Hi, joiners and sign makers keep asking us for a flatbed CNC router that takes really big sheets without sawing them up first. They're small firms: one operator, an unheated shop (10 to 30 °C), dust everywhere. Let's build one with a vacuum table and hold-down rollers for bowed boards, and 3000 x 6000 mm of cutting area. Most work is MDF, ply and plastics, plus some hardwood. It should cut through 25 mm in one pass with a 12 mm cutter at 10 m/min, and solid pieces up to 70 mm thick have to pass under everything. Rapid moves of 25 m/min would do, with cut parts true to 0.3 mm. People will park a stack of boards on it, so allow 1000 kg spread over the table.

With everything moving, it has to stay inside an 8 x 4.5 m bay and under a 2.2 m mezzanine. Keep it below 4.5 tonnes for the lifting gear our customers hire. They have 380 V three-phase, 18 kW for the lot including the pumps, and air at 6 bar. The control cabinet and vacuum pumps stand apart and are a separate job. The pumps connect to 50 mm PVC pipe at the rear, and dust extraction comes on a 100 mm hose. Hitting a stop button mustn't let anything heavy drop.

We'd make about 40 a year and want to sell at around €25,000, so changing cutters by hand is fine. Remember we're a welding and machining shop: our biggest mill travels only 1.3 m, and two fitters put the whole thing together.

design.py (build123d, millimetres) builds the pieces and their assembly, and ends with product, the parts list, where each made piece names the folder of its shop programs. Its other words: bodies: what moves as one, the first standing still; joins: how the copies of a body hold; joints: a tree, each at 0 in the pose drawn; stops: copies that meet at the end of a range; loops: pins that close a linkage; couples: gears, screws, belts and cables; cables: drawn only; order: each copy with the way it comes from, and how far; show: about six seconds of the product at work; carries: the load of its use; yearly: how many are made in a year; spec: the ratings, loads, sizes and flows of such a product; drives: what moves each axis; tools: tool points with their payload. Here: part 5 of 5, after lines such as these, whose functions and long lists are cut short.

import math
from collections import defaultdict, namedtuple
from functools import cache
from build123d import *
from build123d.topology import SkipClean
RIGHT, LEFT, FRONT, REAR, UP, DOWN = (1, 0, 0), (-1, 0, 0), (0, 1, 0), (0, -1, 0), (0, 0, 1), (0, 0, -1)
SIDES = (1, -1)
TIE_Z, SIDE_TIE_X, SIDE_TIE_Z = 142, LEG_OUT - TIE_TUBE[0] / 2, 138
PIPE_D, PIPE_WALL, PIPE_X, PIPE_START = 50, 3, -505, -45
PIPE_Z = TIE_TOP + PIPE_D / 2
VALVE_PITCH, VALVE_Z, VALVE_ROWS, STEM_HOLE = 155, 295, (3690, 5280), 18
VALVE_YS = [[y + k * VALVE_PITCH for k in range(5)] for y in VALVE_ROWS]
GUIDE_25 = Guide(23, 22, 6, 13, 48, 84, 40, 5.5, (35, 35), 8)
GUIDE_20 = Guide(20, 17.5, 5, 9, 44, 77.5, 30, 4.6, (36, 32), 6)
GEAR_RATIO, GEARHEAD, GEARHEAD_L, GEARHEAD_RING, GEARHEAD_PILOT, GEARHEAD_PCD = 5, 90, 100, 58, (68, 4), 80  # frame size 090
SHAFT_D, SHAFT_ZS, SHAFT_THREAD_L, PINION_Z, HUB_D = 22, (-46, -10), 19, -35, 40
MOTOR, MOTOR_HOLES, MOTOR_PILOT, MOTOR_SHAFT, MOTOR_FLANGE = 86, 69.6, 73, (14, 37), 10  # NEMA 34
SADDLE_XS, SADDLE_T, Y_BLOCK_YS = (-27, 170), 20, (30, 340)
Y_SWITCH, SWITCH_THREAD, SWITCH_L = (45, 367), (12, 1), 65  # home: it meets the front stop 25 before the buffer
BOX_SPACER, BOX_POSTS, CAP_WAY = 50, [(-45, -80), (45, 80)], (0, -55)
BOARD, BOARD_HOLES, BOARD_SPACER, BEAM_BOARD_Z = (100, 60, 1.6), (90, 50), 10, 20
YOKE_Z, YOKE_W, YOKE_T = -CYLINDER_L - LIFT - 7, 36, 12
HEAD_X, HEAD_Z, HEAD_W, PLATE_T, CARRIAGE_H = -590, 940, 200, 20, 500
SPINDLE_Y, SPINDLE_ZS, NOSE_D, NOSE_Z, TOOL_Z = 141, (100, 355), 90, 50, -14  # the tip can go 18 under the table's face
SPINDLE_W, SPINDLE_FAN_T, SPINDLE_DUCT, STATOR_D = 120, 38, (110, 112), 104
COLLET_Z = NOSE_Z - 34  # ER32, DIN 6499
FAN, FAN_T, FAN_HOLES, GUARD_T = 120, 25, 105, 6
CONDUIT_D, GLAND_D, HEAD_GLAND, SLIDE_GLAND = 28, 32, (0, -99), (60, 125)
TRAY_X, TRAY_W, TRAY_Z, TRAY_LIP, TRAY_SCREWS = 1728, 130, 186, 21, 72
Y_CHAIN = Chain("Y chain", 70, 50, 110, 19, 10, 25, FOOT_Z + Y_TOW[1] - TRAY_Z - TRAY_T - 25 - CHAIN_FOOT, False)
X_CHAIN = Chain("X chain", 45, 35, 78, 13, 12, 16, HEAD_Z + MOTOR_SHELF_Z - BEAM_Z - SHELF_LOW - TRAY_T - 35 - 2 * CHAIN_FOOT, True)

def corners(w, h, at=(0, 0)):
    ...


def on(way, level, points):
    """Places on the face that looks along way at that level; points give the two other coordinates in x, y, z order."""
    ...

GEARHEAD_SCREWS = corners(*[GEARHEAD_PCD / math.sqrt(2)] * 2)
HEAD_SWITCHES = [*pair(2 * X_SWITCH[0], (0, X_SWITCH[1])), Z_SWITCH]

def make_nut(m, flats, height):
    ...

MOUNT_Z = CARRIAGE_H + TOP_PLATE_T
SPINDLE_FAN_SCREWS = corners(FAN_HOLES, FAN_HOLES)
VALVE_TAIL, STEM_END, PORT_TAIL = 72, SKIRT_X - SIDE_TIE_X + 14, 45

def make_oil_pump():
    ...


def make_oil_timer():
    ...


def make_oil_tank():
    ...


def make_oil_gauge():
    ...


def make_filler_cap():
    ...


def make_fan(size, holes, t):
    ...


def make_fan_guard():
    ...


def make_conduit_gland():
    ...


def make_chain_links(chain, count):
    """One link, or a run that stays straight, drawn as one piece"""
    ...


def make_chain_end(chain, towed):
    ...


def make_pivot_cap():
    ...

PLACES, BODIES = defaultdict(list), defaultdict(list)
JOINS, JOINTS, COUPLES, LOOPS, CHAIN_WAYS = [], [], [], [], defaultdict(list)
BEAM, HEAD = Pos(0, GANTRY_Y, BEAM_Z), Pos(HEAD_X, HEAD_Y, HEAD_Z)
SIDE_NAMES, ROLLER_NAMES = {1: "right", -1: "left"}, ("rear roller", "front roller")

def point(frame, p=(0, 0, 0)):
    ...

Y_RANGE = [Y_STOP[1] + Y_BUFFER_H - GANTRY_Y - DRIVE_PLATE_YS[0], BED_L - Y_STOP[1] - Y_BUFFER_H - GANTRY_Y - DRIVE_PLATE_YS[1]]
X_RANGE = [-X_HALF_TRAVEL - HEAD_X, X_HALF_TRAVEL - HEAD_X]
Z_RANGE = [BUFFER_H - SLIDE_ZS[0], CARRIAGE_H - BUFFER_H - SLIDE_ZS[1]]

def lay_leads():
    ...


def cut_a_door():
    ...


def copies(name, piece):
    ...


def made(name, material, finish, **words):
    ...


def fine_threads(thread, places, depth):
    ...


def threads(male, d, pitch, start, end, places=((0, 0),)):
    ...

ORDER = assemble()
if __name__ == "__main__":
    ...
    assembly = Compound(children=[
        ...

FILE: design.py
        *copies("Oil pump", make_oil_pump()),  # Oil pump
        *copies("Oil timer", make_oil_timer()),  # Oil timer
        *copies("Oil tank", make_oil_tank()),  # Oil tank
        *copies("Oil gauge", make_oil_gauge()),  # Oil gauge
        *copies("Filler cap", make_filler_cap()),  # Filler cap
        *copies("Spindle fan", make_fan(FAN, FAN_HOLES, SPINDLE_FAN_T)),  # Spindle fan
        *copies("Fan", make_fan(FAN, FAN_HOLES, FAN_T)),  # Fan
        *copies("Fan guard", make_fan_guard()),  # Fan guard
        *copies("Conduit gland", make_conduit_gland()),  # Conduit gland
        *copies("Gland nut", make_nut(GLAND_D, 41, 7)),  # Gland nut
        *copies("Y chain link", make_chain_links(Y_CHAIN, 1)),  # Y chain link
        *copies("Y chain lower run", make_chain_links(Y_CHAIN, Y_CHAIN.lower)),  # Y chain lower run
        *copies("Y chain upper run", make_chain_links(Y_CHAIN, Y_CHAIN.upper)),  # Y chain upper run
        *copies("Y chain anchor", make_chain_end(Y_CHAIN, False)),  # Y chain anchor
        *copies("Y chain tow end", make_chain_end(Y_CHAIN, True)),  # Y chain tow end
        *copies("X chain link", make_chain_links(X_CHAIN, 1)),  # X chain link
        *copies("X chain lower run", make_chain_links(X_CHAIN, X_CHAIN.lower)),  # X chain lower run
        *copies("X chain upper run", make_chain_links(X_CHAIN, X_CHAIN.upper)),  # X chain upper run
        *copies("X chain anchor", make_chain_end(X_CHAIN, False)),  # X chain anchor
        *copies("X chain tow end", make_chain_end(X_CHAIN, True)),  # X chain tow end
        *copies("Pivot cap", make_pivot_cap()),  # Pivot cap
    ])

S235, DC01, ALU = "mild steel S235", "steel DC01", "aluminium 6061-T6"
GREY, WHITE, BLACK = "#3d414c paint", "#e4e7f2 paint", "black anodised"
RACK_SET = "helical rack and pinion set, module 1.5, 30 teeth, hardened"
AXIS_MOTOR = "closed-loop stepper motor NEMA 34, 12 N m, 70 V 6 A, 1000-line encoder"
BRAKE_MOTOR = "closed-loop stepper motor NEMA 34, 4.5 N m, 70 V 6 A, 1000-line encoder, spring brake 4 N m, 24 V"
SPINDLE = "air-cooled spindle motor 380 V 6 kW, 24000 rpm, ER32 collet, with thermal switch"
AIR_CYLINDER = "compact air cylinder 40 x 80, double-acting, rod tapped M8"
PLANETARY = "planetary gearbox 090, 5:1, 100 N m, 5 arcmin, 3100 N radial, 1550 N axial, clamp hub for NEMA 34"
CHAIN_ROLLER = "conveyor roller 50 x 130 on a tapped axle"
OILER = "timed lubrication pump, 1 litre, 24 V 12 W"

product = {
    "name": "Flatbed CNC router 3000 x 6000 with hold-down rollers",
    "yearly": 40,
    "pieces": {
        **made("Leg cheek", S235, GREY),
        **made("Leg web", S235, GREY),
        **made("Leg sole", S235, GREY),
        **made("Leg gusset", S235, GREY),
        **made("End tie", S235, GREY),
        **made("Cross tie", S235, GREY),
        **made("Side tie", S235, GREY),
        **made("Spine", S235, GREY),
        **made("End post", S235, GREY),
        **made("Table post", S235, GREY),
        **made("Short bearer", S235, GREY),
        **made("Long bearer", S235, GREY),
        **made("Side beam right rear", S235, GREY),
        **made("Side beam right front", S235, GREY),
        **made("Side beam left rear", S235, GREY),
        **made("Side beam left front", S235, GREY),
        **made("Rear beam", S235, GREY),
        **made("Front beam", S235, GREY),
        **made("End cap", S235, GREY),
        **made("Cross member", S235, GREY),
        **made("Deck batten", S235, GREY),
        **made("Skirt lug", S235, GREY),
        **made("Bracket lug", S235, GREY),
        **made("Y rail seat", S235, GREY),
        **made("Y end seat", S235, GREY),
        **made("Gantry beam", S235, GREY),
        **made("Beam diaphragm", S235, GREY),
        **made("Beam cap left", S235, GREY),
        **made("Beam cap right", S235, GREY),
        **made("X rail seat", S235, GREY),
        **made("Long rack seat", S235, GREY),
        **made("Short rack seat", S235, GREY),
        **made("Beam pad", S235, GREY),
        **made("Column flange", S235, GREY),
        **made("Column", S235, GREY),
        **made("Column gusset", S235, GREY),
        **made("Column base right", S235, GREY),
        **made("Column base left", S235, GREY),
        **made("Saddle right", S235, GREY, threads=fine_threads(SWITCH_THREAD, on(UP, SADDLE_T, [Y_SWITCH]), SADDLE_T)),
        **made("Saddle left", S235, GREY, threads=fine_threads(SWITCH_THREAD, on(UP, SADDLE_T, [(-Y_SWITCH[0], Y_SWITCH[1])]), SADDLE_T)),
        **made("Drive plate", S235, GREY),
        **made("Corner panel A", DC01, GREY),
        **made("Corner panel B", DC01, GREY),
        **made("Tray corner panel", DC01, GREY),
        **made("Pan wall", DC01, GREY),
        **made("Pan floor", DC01, GREY),
        **made("Pan post", S235, GREY),
        **made("End skirt A", DC01, WHITE),
        **made("End skirt B", DC01, WHITE),
        **made("Tray skirt", DC01, WHITE),
        **made("Valve plate", DC01, WHITE),
        **made("Middle skirt", DC01, WHITE),
        **made("Valve skirt", DC01, WHITE),
        **made("Hood right", DC01, WHITE),
        **made("Hood left", DC01, WHITE),
        **made("Hood roof right", DC01, WHITE),
        **made("Hood roof left", DC01, WHITE),
        **made("Board box", DC01, WHITE),
        **made("Head side right", DC01, WHITE),
        **made("Head side left", DC01, WHITE),
        **made("Head top", DC01, WHITE),
        **made("Head back", DC01, WHITE),
        **made("Spindle cover", DC01, WHITE),
        **made("Spindle cap", DC01, WHITE),
        **made("Deck", S235, WHITE),
        **made("Deck end", S235, WHITE),
        **made("Tray bracket", S235, WHITE),
        **made("Bracket foot", S235, WHITE),
        **made("Rear tray", S235, WHITE),
        **made("Front tray", S235, WHITE),
        **made("Chain post", S235, WHITE),
        **made("Tow bracket", S235, WHITE),
        **made("Chain shelf", S235, WHITE),
        **made("Button plate", S235, WHITE),
        **made("Bearing cap", S235, "zinc steel"),
        **made("Jack block", S235, "zinc steel"),
        **made("Lift yoke", S235, "zinc steel"),
        **made("Stop ring", S235, "zinc steel"),
        **made("Pinion guard", "PA12", "black plastic"),
        **made("Y stop", ALU, "aluminium"),
        **made("End tab", ALU, "aluminium"),
        **made("Buffer block", ALU, "aluminium"),
        **made("Motor plate", ALU, "aluminium"),
        **made("Roller block", ALU, "aluminium"),
        **made("Motor mount", ALU, "aluminium"),
        **made("Nut housing", ALU, "aluminium"),
        **made("Dust shoe", ALU, "aluminium"),
        **made("Dust spigot", ALU, "aluminium"),
        **made("Carriage plate", ALU, BLACK, threads=fine_threads(SWITCH_THREAD, on(FRONT, 0, HEAD_SWITCHES), PLATE_T)),
        **made("Motor shelf", ALU, BLACK),
        **made("Foot plate", ALU, BLACK),
        **made("Top plate", ALU, BLACK),
        **made("Slide riser", ALU, BLACK),
        **made("Slide plate", ALU, BLACK),
        **made("Rating plate", "aluminium 5052-H32", "black paint"),
        **made("Edge strip", "aluminium 6063-T6", "aluminium"),
        **made("Table panel right", "PVC", "#85848e plastic"),
        **made("Table panel left", "PVC", "#85848e plastic"),
        **made("Main pipe", "PVC", "#dedad6 plastic"),
        **made("Link pipe", "PVC", "#dedad6 plastic"),
        **made("Branch pipe", "PVC", "#dedad6 plastic"),
        **made("Pipe nipple", "PVC", "#dedad6 plastic"),
        **made("Guide post", "hardened shaft steel", "steel"),
        **made("Roller tube", S235, "steel"),
        **made("Roller journal", S235, "steel"),
        **made("Roller cover", "TPU", "#d9c514 plastic"),
        **made("Junction board", "FR4", "green plastic"),
        "Cap screw M4x40": {"bought": "ISO4762 M4x40", "finish": "blackened steel"},
        "Cap screw M4x45": {"bought": "ISO4762 M4x45", "finish": "blackened steel"},
        "Cap screw M5x16": {"bought": "ISO4762 M5x16", "finish": "blackened steel"},
        "Cap screw M5x20": {"bought": "ISO4762 M5x20", "finish": "blackened steel"},
        "Cap screw M5x25": {"bought": "ISO4762 M5x25", "finish": "blackened steel"},
        "Cap screw M5x40": {"bought": "ISO4762 M5x40", "finish": "blackened steel"},
        "Cap screw M6x16": {"bought": "ISO4762 M6x16", "finish": "blackened steel"},
        "Cap screw M6x20": {"bought": "ISO4762 M6x20", "finish": "blackened steel"},
        "Cap screw M6x25": {"bought": "ISO4762 M6x25", "finish": "blackened steel"},
        "Cap screw M6x30": {"bought": "ISO4762 M6x30", "finish": "blackened steel"},
        "Cap screw M6x50": {"bought": "ISO4762 M6x50", "finish": "blackened steel"},
        "Cap screw M6x100": {"bought": "ISO4762 M6x100", "finish": "blackened steel"},
        "Cap screw M8x12": {"bought": "ISO4762 M8x12", "finish": "blackened steel"},
        "Cap screw M8x20": {"bought": "ISO4762 M8x20", "finish": "blackened steel"},
        "Cap screw M8x25": {"bought": "ISO4762 M8x25", "finish": "blackened steel"},
        "Cap screw M8x30": {"bought": "ISO4762 M8x30", "finish": "blackened steel"},
        "Cap screw M8x35": {"bought": "ISO4762 M8x35", "finish": "blackened steel"},
        "Cap screw M8x45": {"bought": "ISO4762 M8x45", "finish": "blackened steel"},
        "Cap screw M8x70": {"bought": "ISO4762 M8x70", "finish": "blackened steel"},
        "Cap screw M10x25": {"bought": "ISO4762 M10x25", "finish": "blackened steel"},
        "Cap screw M10x35": {"bought": "ISO4762 M10x35", "finish": "blackened steel"},
        "Cap screw M12x35": {"bought": "ISO4762 M12x35", "finish": "blackened steel"},
        "Cylinder bolt M5x120": {"bought": "socket cap mounting screw for a compact cylinder, M5 x 120", "finish": "zinc steel", "material": "steel", "grams": 20,
            "threads": threads(True, 5, 0.8, -98, -120)},
        "Button screw M3x6": {"bought": "ISO7380 M3x6"},
        "Button screw M4x8": {"bought": "ISO7380 M4x8", "finish": "blackened steel"},
        "Button screw M4x12": {"bought": "ISO7380 M4x12", "finish": "blackened steel"},
        "Button screw M5x10": {"bought": "ISO7380 M5x10", "finish": "blackened steel"},
        "Button screw M5x12": {"bought": "ISO7380 M5x12", "finish": "blackened steel"},
        "Button screw M5x16": {"bought": "ISO7380 M5x16", "finish": "blackened steel"},
        "Button screw M6x12": {"bought": "ISO7380 M6x12", "finish": "blackened steel"},
        "Set screw M10x30": {"bought": "ISO4026 M10x30", "finish": "blackened steel"},
        "Stop nut M4": {"bought": "ISO10511 M4"},
        "Stop nut M5": {"bought": "ISO7040 M5"},
        "Switch nut": {"bought": "ISO4035 M12x1"},
        "Clinch nut": {"bought": "CLINCH M4"},
        "Washer M8": {"bought": "ISO7089 M8"},
        "End washer": {"bought": "shaft end washer 8.4 x 28 x 2.5, hardened", "finish": "blackened steel", "material": "steel", "grams": 11},
        "Dowel 6x20": {"bought": "ISO2338 6x20"},
        "Dowel 8x24": {"bought": "ISO2338 8x24"},
        "Bearing 6004 inner": {"bought": "BEARING 6004"},
        "Bearing 6004 outer": {"bought": "BEARING 6004"},
        "Bearing 7004 inner": {"bought": "angular-contact ball bearing 7004", "finish": "steel", "material": "steel", "grams": 22},
        "Bearing 7004 outer": {"bought": "angular-contact ball bearing 7004", "finish": "steel", "material": "steel", "grams": 46},
        "Bearing 2202 inner": {"bought": "self-aligning ball bearing 2202, 15 x 35 x 14", "finish": "steel", "material": "steel", "grams": 20},
        "Bearing 2202 outer": {"bought": "self-aligning ball bearing 2202, 15 x 35 x 14", "finish": "steel", "material": "steel", "grams": 40},
        "Shaft seal": {"bought": "NBR lip seal 25 x 35 x 7", "finish": "black rubber", "material": "rubber NBR", "grams": 7},
        "Grease cup": {"bought": "grease cup DIN 3411, M6", "finish": "blackened steel", "material": "steel", "grams": 14,
            "threads": threads(True, 6, 1, 0, -6)},
        "Grommet 50": {"bought": "rubber sleeve grommet for a 50 hole", "finish": "black rubber", "material": "rubber NBR", "grams": 4},
        "Grommet 16": {"bought": "rubber sleeve grommet for a 16 hole", "finish": "black rubber", "material": "rubber NBR", "grams": 1},
        "Blanking plug": {"bought": "rubber blanking plug for an 80 hole", "finish": "black rubber", "material": "rubber NBR", "grams": 20},
        "Edge trim": {"bought": "self-adhesive grommet strip for 1.5 mm sheet", "finish": "black rubber", "material": "rubber EPDM", "grams": 4},
        "Panel screw": {"bought": "socket cap screw M6 x 25 with captive sealing washer 18", "finish": "zinc steel", "material": "steel", "grams": 10,
            "threads": threads(True, 6, 1, 0, -23.4)},
        "Earth lug": {"bought": "toothed earth ring lug M6 for 10 mm2", "finish": "nickel", "material": "copper", "grams": 6},
        "Key": {"bought": "parallel key DIN 6885 A 6 x 6 x 28", "finish": "steel", "material": "steel", "grams": 8},
        "Board spacer": {"bought": "hex spacer M3 x 10, male and female", "finish": "brass", "material": "brass", "grams": 2,
            "threads": threads(True, 3, 0.5, 0, -6) + threads(False, 3, 0.5, BOARD_SPACER, 3.4)},
        "Box spacer": {"bought": "hex spacer M5 x 50, male and female", "finish": "zinc steel", "material": "steel", "grams": 20,
            "threads": threads(True, 5, 0.8, 0, -6) + threads(False, 5, 0.8, BOX_SPACER, BOX_SPACER - 11)},
        "Buffer": {"bought": "urethane rubber buffer 20 x 15, 3 kN, with M6 stud", "finish": "black rubber", "material": "rubber", "grams": 12,
            "threads": threads(True, 6, 1, 0, -10)},
        "Y buffer": {"bought": "urethane rubber buffer 25 x 40, 90 Shore A, 325 N/mm, 40 J at 5.1 kN, with M8 stud", "finish": "black rubber", "material": "rubber", "grams": 34,
            "threads": threads(True, 8, 1.25, 0, -10)},
        "Y rail": {"bought": "profile rail HGR25 x 3300", "finish": "steel", "material": "steel", "grams": 10600},
        "X rail": {"bought": "profile rail HGR25 x 3600", "finish": "steel", "material": "steel", "grams": 11600},
        "Z rail": {"bought": "profile rail HGR20 x 480", "finish": "steel", "material": "steel", "grams": 1060},
        "Guide block 25": {"bought": "linear guide ball block HGH25CA with wipers", "finish": "steel", "material": "steel", "grams": 510,
            "threads": threads(False, 6, 1, GUIDE_25.top, GUIDE_25.top - GUIDE_25.tapped, corners(*GUIDE_25.holes))},
        "Guide block 20": {"bought": "linear guide ball block HGH20CA with wipers", "finish": "steel", "material": "steel", "grams": 300,
            "threads": threads(False, 5, 0.8, GUIDE_20.top, GUIDE_20.top - GUIDE_20.tapped, corners(*GUIDE_20.holes))},
        "Long rack": {"bought": RACK_SET, "finish": "blackened steel", "material": "steel", "grams": 4150},
        "Short rack": {"bought": RACK_SET, "finish": "blackened steel", "material": "steel", "grams": 3400},
        "Pinion": {"bought": RACK_SET, "finish": "steel", "material": "steel", "grams": 370},
        "Gearhead": {"bought": PLANETARY, "finish": "aluminium", "material": "steel", "grams": 2500,
            "threads": threads(False, 6, 1, 0, 13, GEARHEAD_SCREWS) + threads(False, 6, 1, GEARHEAD_L, GEARHEAD_L - 13, corners(MOTOR_HOLES, MOTOR_HOLES))},
        "Gearhead shaft": {"bought": PLANETARY, "finish": "steel", "material": "steel", "grams": 760,
            "threads": threads(False, 8, 1.25, SHAFT_ZS[0], SHAFT_ZS[0] + SHAFT_THREAD_L)},
        "Gearhead hub": {"bought": PLANETARY, "finish": "steel", "material": "steel", "grams": 230},
        "Axis motor": {"bought": AXIS_MOTOR, "finish": "black paint", "material": "steel", "grams": 3900},
        "Axis rotor": {"bought": AXIS_MOTOR, "finish": "steel", "material": "steel", "grams": 1500},
        "Z motor": {"bought": BRAKE_MOTOR, "finish": "black paint", "material": "steel", "grams": 2600},
        "Z rotor": {"bought": BRAKE_MOTOR, "finish": "steel", "material": "steel", "grams": 900},
        "Ball screw": {"bought": "ball screw SFU2510 with nut, ends machined", "finish": "steel", "material": "steel", "grams": 2050,
            "threads": threads(True, 20, 1, MOUNT_Z - 2, MOUNT_Z + 13)},
        "Ball nut": {"bought": "ball screw SFU2510 with nut, ends machined", "finish": "steel", "material": "steel", "grams": 600},
        "Lock nut": {"bought": "self-locking bearing nut GUK M20 x 1", "finish": "steel", "material": "steel", "grams": 26,
            "threads": threads(False, 20, 1, 0, 9.6)},
        "Coupling": {"bought": "clamp coupling 34 x 40, bores 14", "finish": "aluminium", "material": "aluminium", "grams": 75},
        "Spindle": {"bought": SPINDLE, "finish": "aluminium", "material": "aluminium", "grams": 12000,
            "threads": threads(False, 4, 0.7, SPINDLE_ZS[1], SPINDLE_ZS[1] - 13, SPINDLE_FAN_SCREWS)},
        "Spindle shaft": {"bought": SPINDLE, "finish": "steel", "material": "steel", "grams": 5000,
            "threads": threads(True, 40, 1.5, COLLET_Z + 10, COLLET_Z + 28)},
        "Cutter": {"bought": "carbide-tipped router bit 12 x 75, two flutes", "finish": "steel", "material": "steel", "grams": 58},
        "Collet": {"bought": "ER32 spring clamp collet 12", "finish": "steel", "material": "steel", "grams": 150},
        "Collet nut": {"bought": "ER32 collet nut M40 x 1.5", "finish": "steel", "material": "steel", "grams": 140,
            "threads": threads(False, 40, 1.5, COLLET_Z + 6, COLLET_Z + 23)},
        "Brush": {"bought": "strip brush, 80 high", "finish": "black plastic", "material": "PA6", "grams": 125},
        "Air cylinder": {"bought": AIR_CYLINDER, "finish": "aluminium", "material": "aluminium", "grams": 520},
        "Piston rod": {"bought": AIR_CYLINDER, "finish": "chrome", "material": "steel", "grams": 240,
            "threads": threads(False, 8, 1.25, YOKE_Z, YOKE_Z + 15)},
        "Guide bush": {"bought": "flanged guide bush 25 x 40 x 112, self-lubricating bronze", "finish": "brass", "material": "bronze", "grams": 820},
        "Stop collar": {"bought": "one-piece clamp collar 25 x 45 x 15 with M6 clamp screw", "finish": "zinc steel", "material": "steel", "grams": 125},
        "Support axle": {"bought": CHAIN_ROLLER, "finish": "zinc steel", "material": "steel", "grams": 270,
            "threads": [thread for s in SIDES for thread in threads(False, 6, 1, s * TRAY_W / 2, s * (TRAY_W / 2 - 12))]},
        "Support roller": {"bought": CHAIN_ROLLER, "finish": "black plastic", "material": "PA6", "grams": 230},
        "Proximity switch": {"bought": "inductive proximity switch M12, 24 V, flush, 4 mm on steel and aluminium alike", "finish": "nickel", "material": "brass", "grams": 35,
            "threads": threads(True, 12, 1, 4, SWITCH_L)},
        "Pipe tee": {"bought": "PVC tee 50", "finish": "#dedad6 plastic", "material": "PVC", "grams": 150},
        "Pipe elbow": {"bought": "PVC elbow 50", "finish": "#dedad6 plastic", "material": "PVC", "grams": 130},
        "Port socket": {"bought": "PVC adaptor, spigot 32 to socket 32", "finish": "#dedad6 plastic", "material": "PVC", "grams": 45},
        "Gauge barb": {"bought": "PVC barb for 6 x 4 tube, spigot 8", "finish": "#dedad6 plastic", "material": "PVC", "grams": 1},
        "Pipe clip": {"bought": "saddle clip for 50 mm pipe", "finish": "zinc steel", "material": "steel", "grams": 55},
        "Valve body": {"bought": "PVC quarter-turn valve DN25, spigot 50, socket 32", "finish": "#dedad6 plastic", "material": "PVC", "grams": 300},
        "Valve plug": {"bought": "PVC quarter-turn valve DN25, spigot 50, socket 32", "finish": "#dedad6 plastic", "material": "PVC", "grams": 45},
        "Valve flange": {"bought": "panel flange for a DN25 valve", "finish": "#e0902c plastic", "material": "PVC", "grams": 26},
        "Valve lever": {"bought": "valve lever, square 7", "finish": "#27407c plastic", "material": "PA6-GF30", "grams": 28},
        "Vacuum gauge": {"bought": "panel vacuum gauge 52, 0 to -1 bar", "finish": "stainless steel", "material": "stainless steel", "grams": 110,
            "threads": threads(True, 52, 1.5, 0, -26)},
        "Gauge nut": {"bought": "ring nut M52 x 1.5", "finish": "black plastic", "material": "PA6", "grams": 8,
            "threads": threads(False, 52, 1.5, 0, 8)},
        "Roller button": {"bought": "push button 22 mm, 24 V", "finish": "#2f9a62 plastic", "material": "PA6", "grams": 40,
            "threads": threads(True, 22, 1, 0, -36)},
        "Button nut": {"bought": "ring nut M22 x 1", "finish": "black plastic", "material": "PA6", "grams": 2,
            "threads": threads(False, 22, 1, 0, 6)},
        "Stop box": {"bought": "emergency stop button in box, 24 V, two break contacts", "finish": "yellow plastic", "material": "PC", "grams": 130},
        "Stop button": {"bought": "emergency stop button in box, 24 V, two break contacts", "finish": "red plastic", "material": "PC", "grams": 30},
        "Connector": {"bought": "power inlet with two keyed heavy-duty 24B sockets, 24 poles of 16 A and 64 of 10 A: 380 V, 70 V and 24 V supply", "finish": "#2b2c30 paint", "material": "aluminium", "grams": 1300},
        "Air regulator": {"bought": "air filter regulator G1/4 with 24 V pressure switch and 3 W soft-start dump valve", "finish": "aluminium", "material": "aluminium", "grams": 600},
        "Air valves": {"bought": "two 5/2 solenoid valves on a manifold, 24 V 3 W, with 0.1 MPa regulators on the down ports and pilot checks on the lift ports", "finish": "aluminium", "material": "aluminium", "grams": 550},
        "Oil manifold": {"bought": "oil metering manifold, four ports", "finish": "brass", "material": "brass", "grams": 100},
        "Head manifold": {"bought": "oil metering manifold, six ports", "finish": "brass", "material": "brass", "grams": 145},
        "Oil pump": {"bought": OILER, "finish": "black plastic", "material": "PA6", "grams": 1200},
        "Oil timer": {"bought": OILER, "finish": "white plastic", "material": "ABS", "grams": 20},
        "Oil tank": {"bought": OILER, "finish": "clear", "material": "PA6", "grams": 220},
        "Oil gauge": {"bought": OILER, "finish": "stainless steel", "material": "stainless steel", "grams": 110},
        "Filler cap": {"bought": OILER, "finish": "yellow plastic", "material": "PA6", "grams": 12},
        "Spindle fan": {"bought": "fan 120 x 38, 24 V 15 W, 30 l/s at 110 Pa", "finish": "black plastic", "material": "PA6", "grams": 330},
        "Fan": {"bought": "fan 120 x 25, 24 V 4 W", "finish": "black plastic", "material": "PA6", "grams": 160},
        "Fan guard": {"bought": "finger guard 120", "finish": "black plastic", "material": "PA6", "grams": 45},
        "Conduit gland": {"bought": "conduit gland M32 for 28 mm conduit", "finish": "black plastic", "material": "PA6", "grams": 25,
            "threads": threads(True, 32, 1.5, 0, -12)},
        "Gland nut": {"bought": "gland lock nut M32 x 1.5", "finish": "black plastic", "material": "PA6", "grams": 6,
            "threads": threads(False, 32, 1.5, 0, 7)},
        "Y chain link": {"bought": "cable chain 42 x 94, pitch 70, one link", "finish": "black plastic", "material": "PA6-GF30", "grams": 115},
        "Y chain lower run": {"bought": "cable chain 42 x 94, pitch 70, lower length", "finish": "black plastic", "material": "PA6-GF30", "grams": 115 * Y_CHAIN.lower},
        "Y chain upper run": {"bought": "cable chain 42 x 94, pitch 70, upper length", "finish": "black plastic", "material": "PA6-GF30", "grams": 115 * Y_CHAIN.upper},
        "Y chain anchor": {"bought": "end bracket with holes for cable chain 42 x 94, pitch 70", "finish": "black plastic", "material": "PA6-GF30", "grams": 57},
        "Y chain tow end": {"bought": "end bracket with pins for cable chain 42 x 94, pitch 70", "finish": "black plastic", "material": "PA6-GF30", "grams": 57},
        "X chain link": {"bought": "cable chain 27 x 62, pitch 45, one link", "finish": "black plastic", "material": "PA6-GF30", "grams": 42},
        "X chain lower run": {"bought": "cable chain 27 x 62, pitch 45, lower length", "finish": "black plastic", "material": "PA6-GF30", "grams": 42 * X_CHAIN.lower},
        "X chain upper run": {"bought": "cable chain 27 x 62, pitch 45, upper length", "finish": "black plastic", "material": "PA6-GF30", "grams": 42 * X_CHAIN.upper},
        "X chain anchor": {"bought": "end bracket with holes for cable chain 27 x 62, pitch 45", "finish": "black plastic", "material": "PA6-GF30", "grams": 21},
        "X chain tow end": {"bought": "end bracket with pins for cable chain 27 x 62, pitch 45", "finish": "black plastic", "material": "PA6-GF30", "grams": 21},
        "Pivot cap": {"bought": "pivot cap 14", "finish": "#ecd84a plastic", "material": "PA6", "grams": 0.3},
    },
    "bodies": BODIES,
    # Welds are MIG fillets; covers and rollers are TIG-welded. Screws in tapped holes, set screws too, go in with medium threadlocker.
    "joins": JOINS,
    "joints": JOINTS,
    "couples": COUPLES,
    "loops": LOOPS,
    "stops": [
        {"joint": "Y", "at": Y_RANGE[0], "between": ["Y buffer-1", "Y stop-1"]},
        {"joint": "Y", "at": Y_RANGE[1], "between": ["Y buffer-2", "Y stop-2"]},
        {"joint": "Z", "at": Z_RANGE[0], "between": ["Slide riser-1", "Buffer-1"]},
        {"joint": "Z", "at": Z_RANGE[1], "between": ["Slide riser-1", "Buffer-3"]},
        {"joint": "X", "at": X_RANGE[1], "between": ["Carriage plate-1", "Y buffer-5"]},
        {"joint": "X", "at": X_RANGE[0], "between": ["Carriage plate-1", "Y buffer-6"]},
    ],
    # A rack drive gives 4 N m running and 12 at rest, x 5 x 0.9 over the pinion's 23.9 mm; Y has one on each side.
    # Z gives 2 and 4.5 N m, x 0.9, on a lead of 10.
    # Two cylinders lift each roller with 1050 N at 0.5 MPa (1250 at 0.6); they press it down at 0.1 MPa, with 250 N beside its weight.
    # Y and each roller lift name one of their two motors or cylinders, with the force of both
    "drives": [
        {"joint": "Y", "by": ["Axis motor-1", "Axis rotor-1"], "rated": 1500, "peak": 4500, "speed": 500},
        {"joint": "X", "by": ["Axis motor-3", "Axis rotor-3"], "rated": 750, "peak": 2250, "speed": 500},
        {"joint": "Z", "by": ["Z motor-1", "Z rotor-1"], "rated": 1100, "peak": 2500, "speed": 167, "brake": True},
        {"joint": "spindle", "by": ["Spindle-1", "Spindle shaft-1"], "rated": 3.2, "peak": 4.5, "speed": 144000},
        {"joint": "rear roller lift", "by": ["Air cylinder-1", "Piston rod-1"], "rated": 1050, "peak": 1250, "speed": 100},
        {"joint": "front roller lift", "by": ["Air cylinder-2", "Piston rod-2"], "rated": 1050, "peak": 1250, "speed": 100},
    ],
    "tools": [{"on": "Cutter-1", "at": point(HEAD, (0, SPINDLE_Y, TOOL_Z)), "payload_kg": 2}],
    # The cabinet stands apart; it holds the main switch and a breaker for each rail, and all rails arrive at the connector on the chain tray.
    #   380 V 3-phase, 12 A, from the 7.5 kW inverter: spindle, by three shielded 2.5 cores through both chains and the conduit;
    #     a fourth core earths the head, and bed and gantry each have an earth lead and stud. The thermal switch has its own pair to the inverter.
    #   70 V, 6 A a phase, from four closed-loop drives: Y right, Y left, X and Z motors, each by a 4 x 1.0 power lead and an encoder lead.
    #   24 V, 2 A a trunk, from the control supply: the two junction boards, each fused, each by a 9 x 0.25 trunk with two cores for the plus.
    #     The cabinet's contacts switch its own fused plus straight onto each output, so an earth fault blows that fuse and moves nothing.
    #     Beam board: in 1 and in 2 the Y home switches, in 4 the rear Y limit, in 3 the roller button, out 1 and out 2 the roller valves, steady the oiler.
    #     Head board: in 1 X home, in 4 X limit, in 2 Z home, in 3 spare, out 1 the spindle's fan, out 2 the Z brake, steady the cover fan.
    #   The three stop buttons, in series, the air pressure switch and the dump valve go straight to the connector. The safety relay cuts drives, inverter
    #     and outputs and dumps the air: the brake closes, a lowered roller stops pressing, and the pilot checks keep a raised one up.
    "cables": lay_leads(),
    "order": ORDER,
    "show": cut_a_door(),
    "carries": [{"on": [f"Table panel {side}-{k}" for side in SIDE_NAMES.values() for k in range(1, 6)], "newtons": 9800}],
    "spec": {
        "grams": 3500000, "size": [6500, 3700, 1700], "volts": 380, "watts": 18000,
        "mates": [["Gearhead-1", "NEMA 34"], ["Motor mount-1", "NEMA 34"]],
        "loads": [{"on": "Spindle-1", "newtons": 750, "way": list(way), "at": point(HEAD, (0, SPINDLE_Y, NOSE_Z))} for way in (RIGHT, REAR)],  # a heavy cut
        "flows": [{"of": "air", "bar": -0.4, "in": [-SIDE_TIE_X, VALVE_YS[0][0], VALVE_Z + VALVE_TAIL - 5], "out": [PIPE_X, PIPE_START + 5, PIPE_Z],
                   "open": {"zone valve 1": 0}, "shut": {"zone valve 1": 90}, "bore": 24}],
    },
}
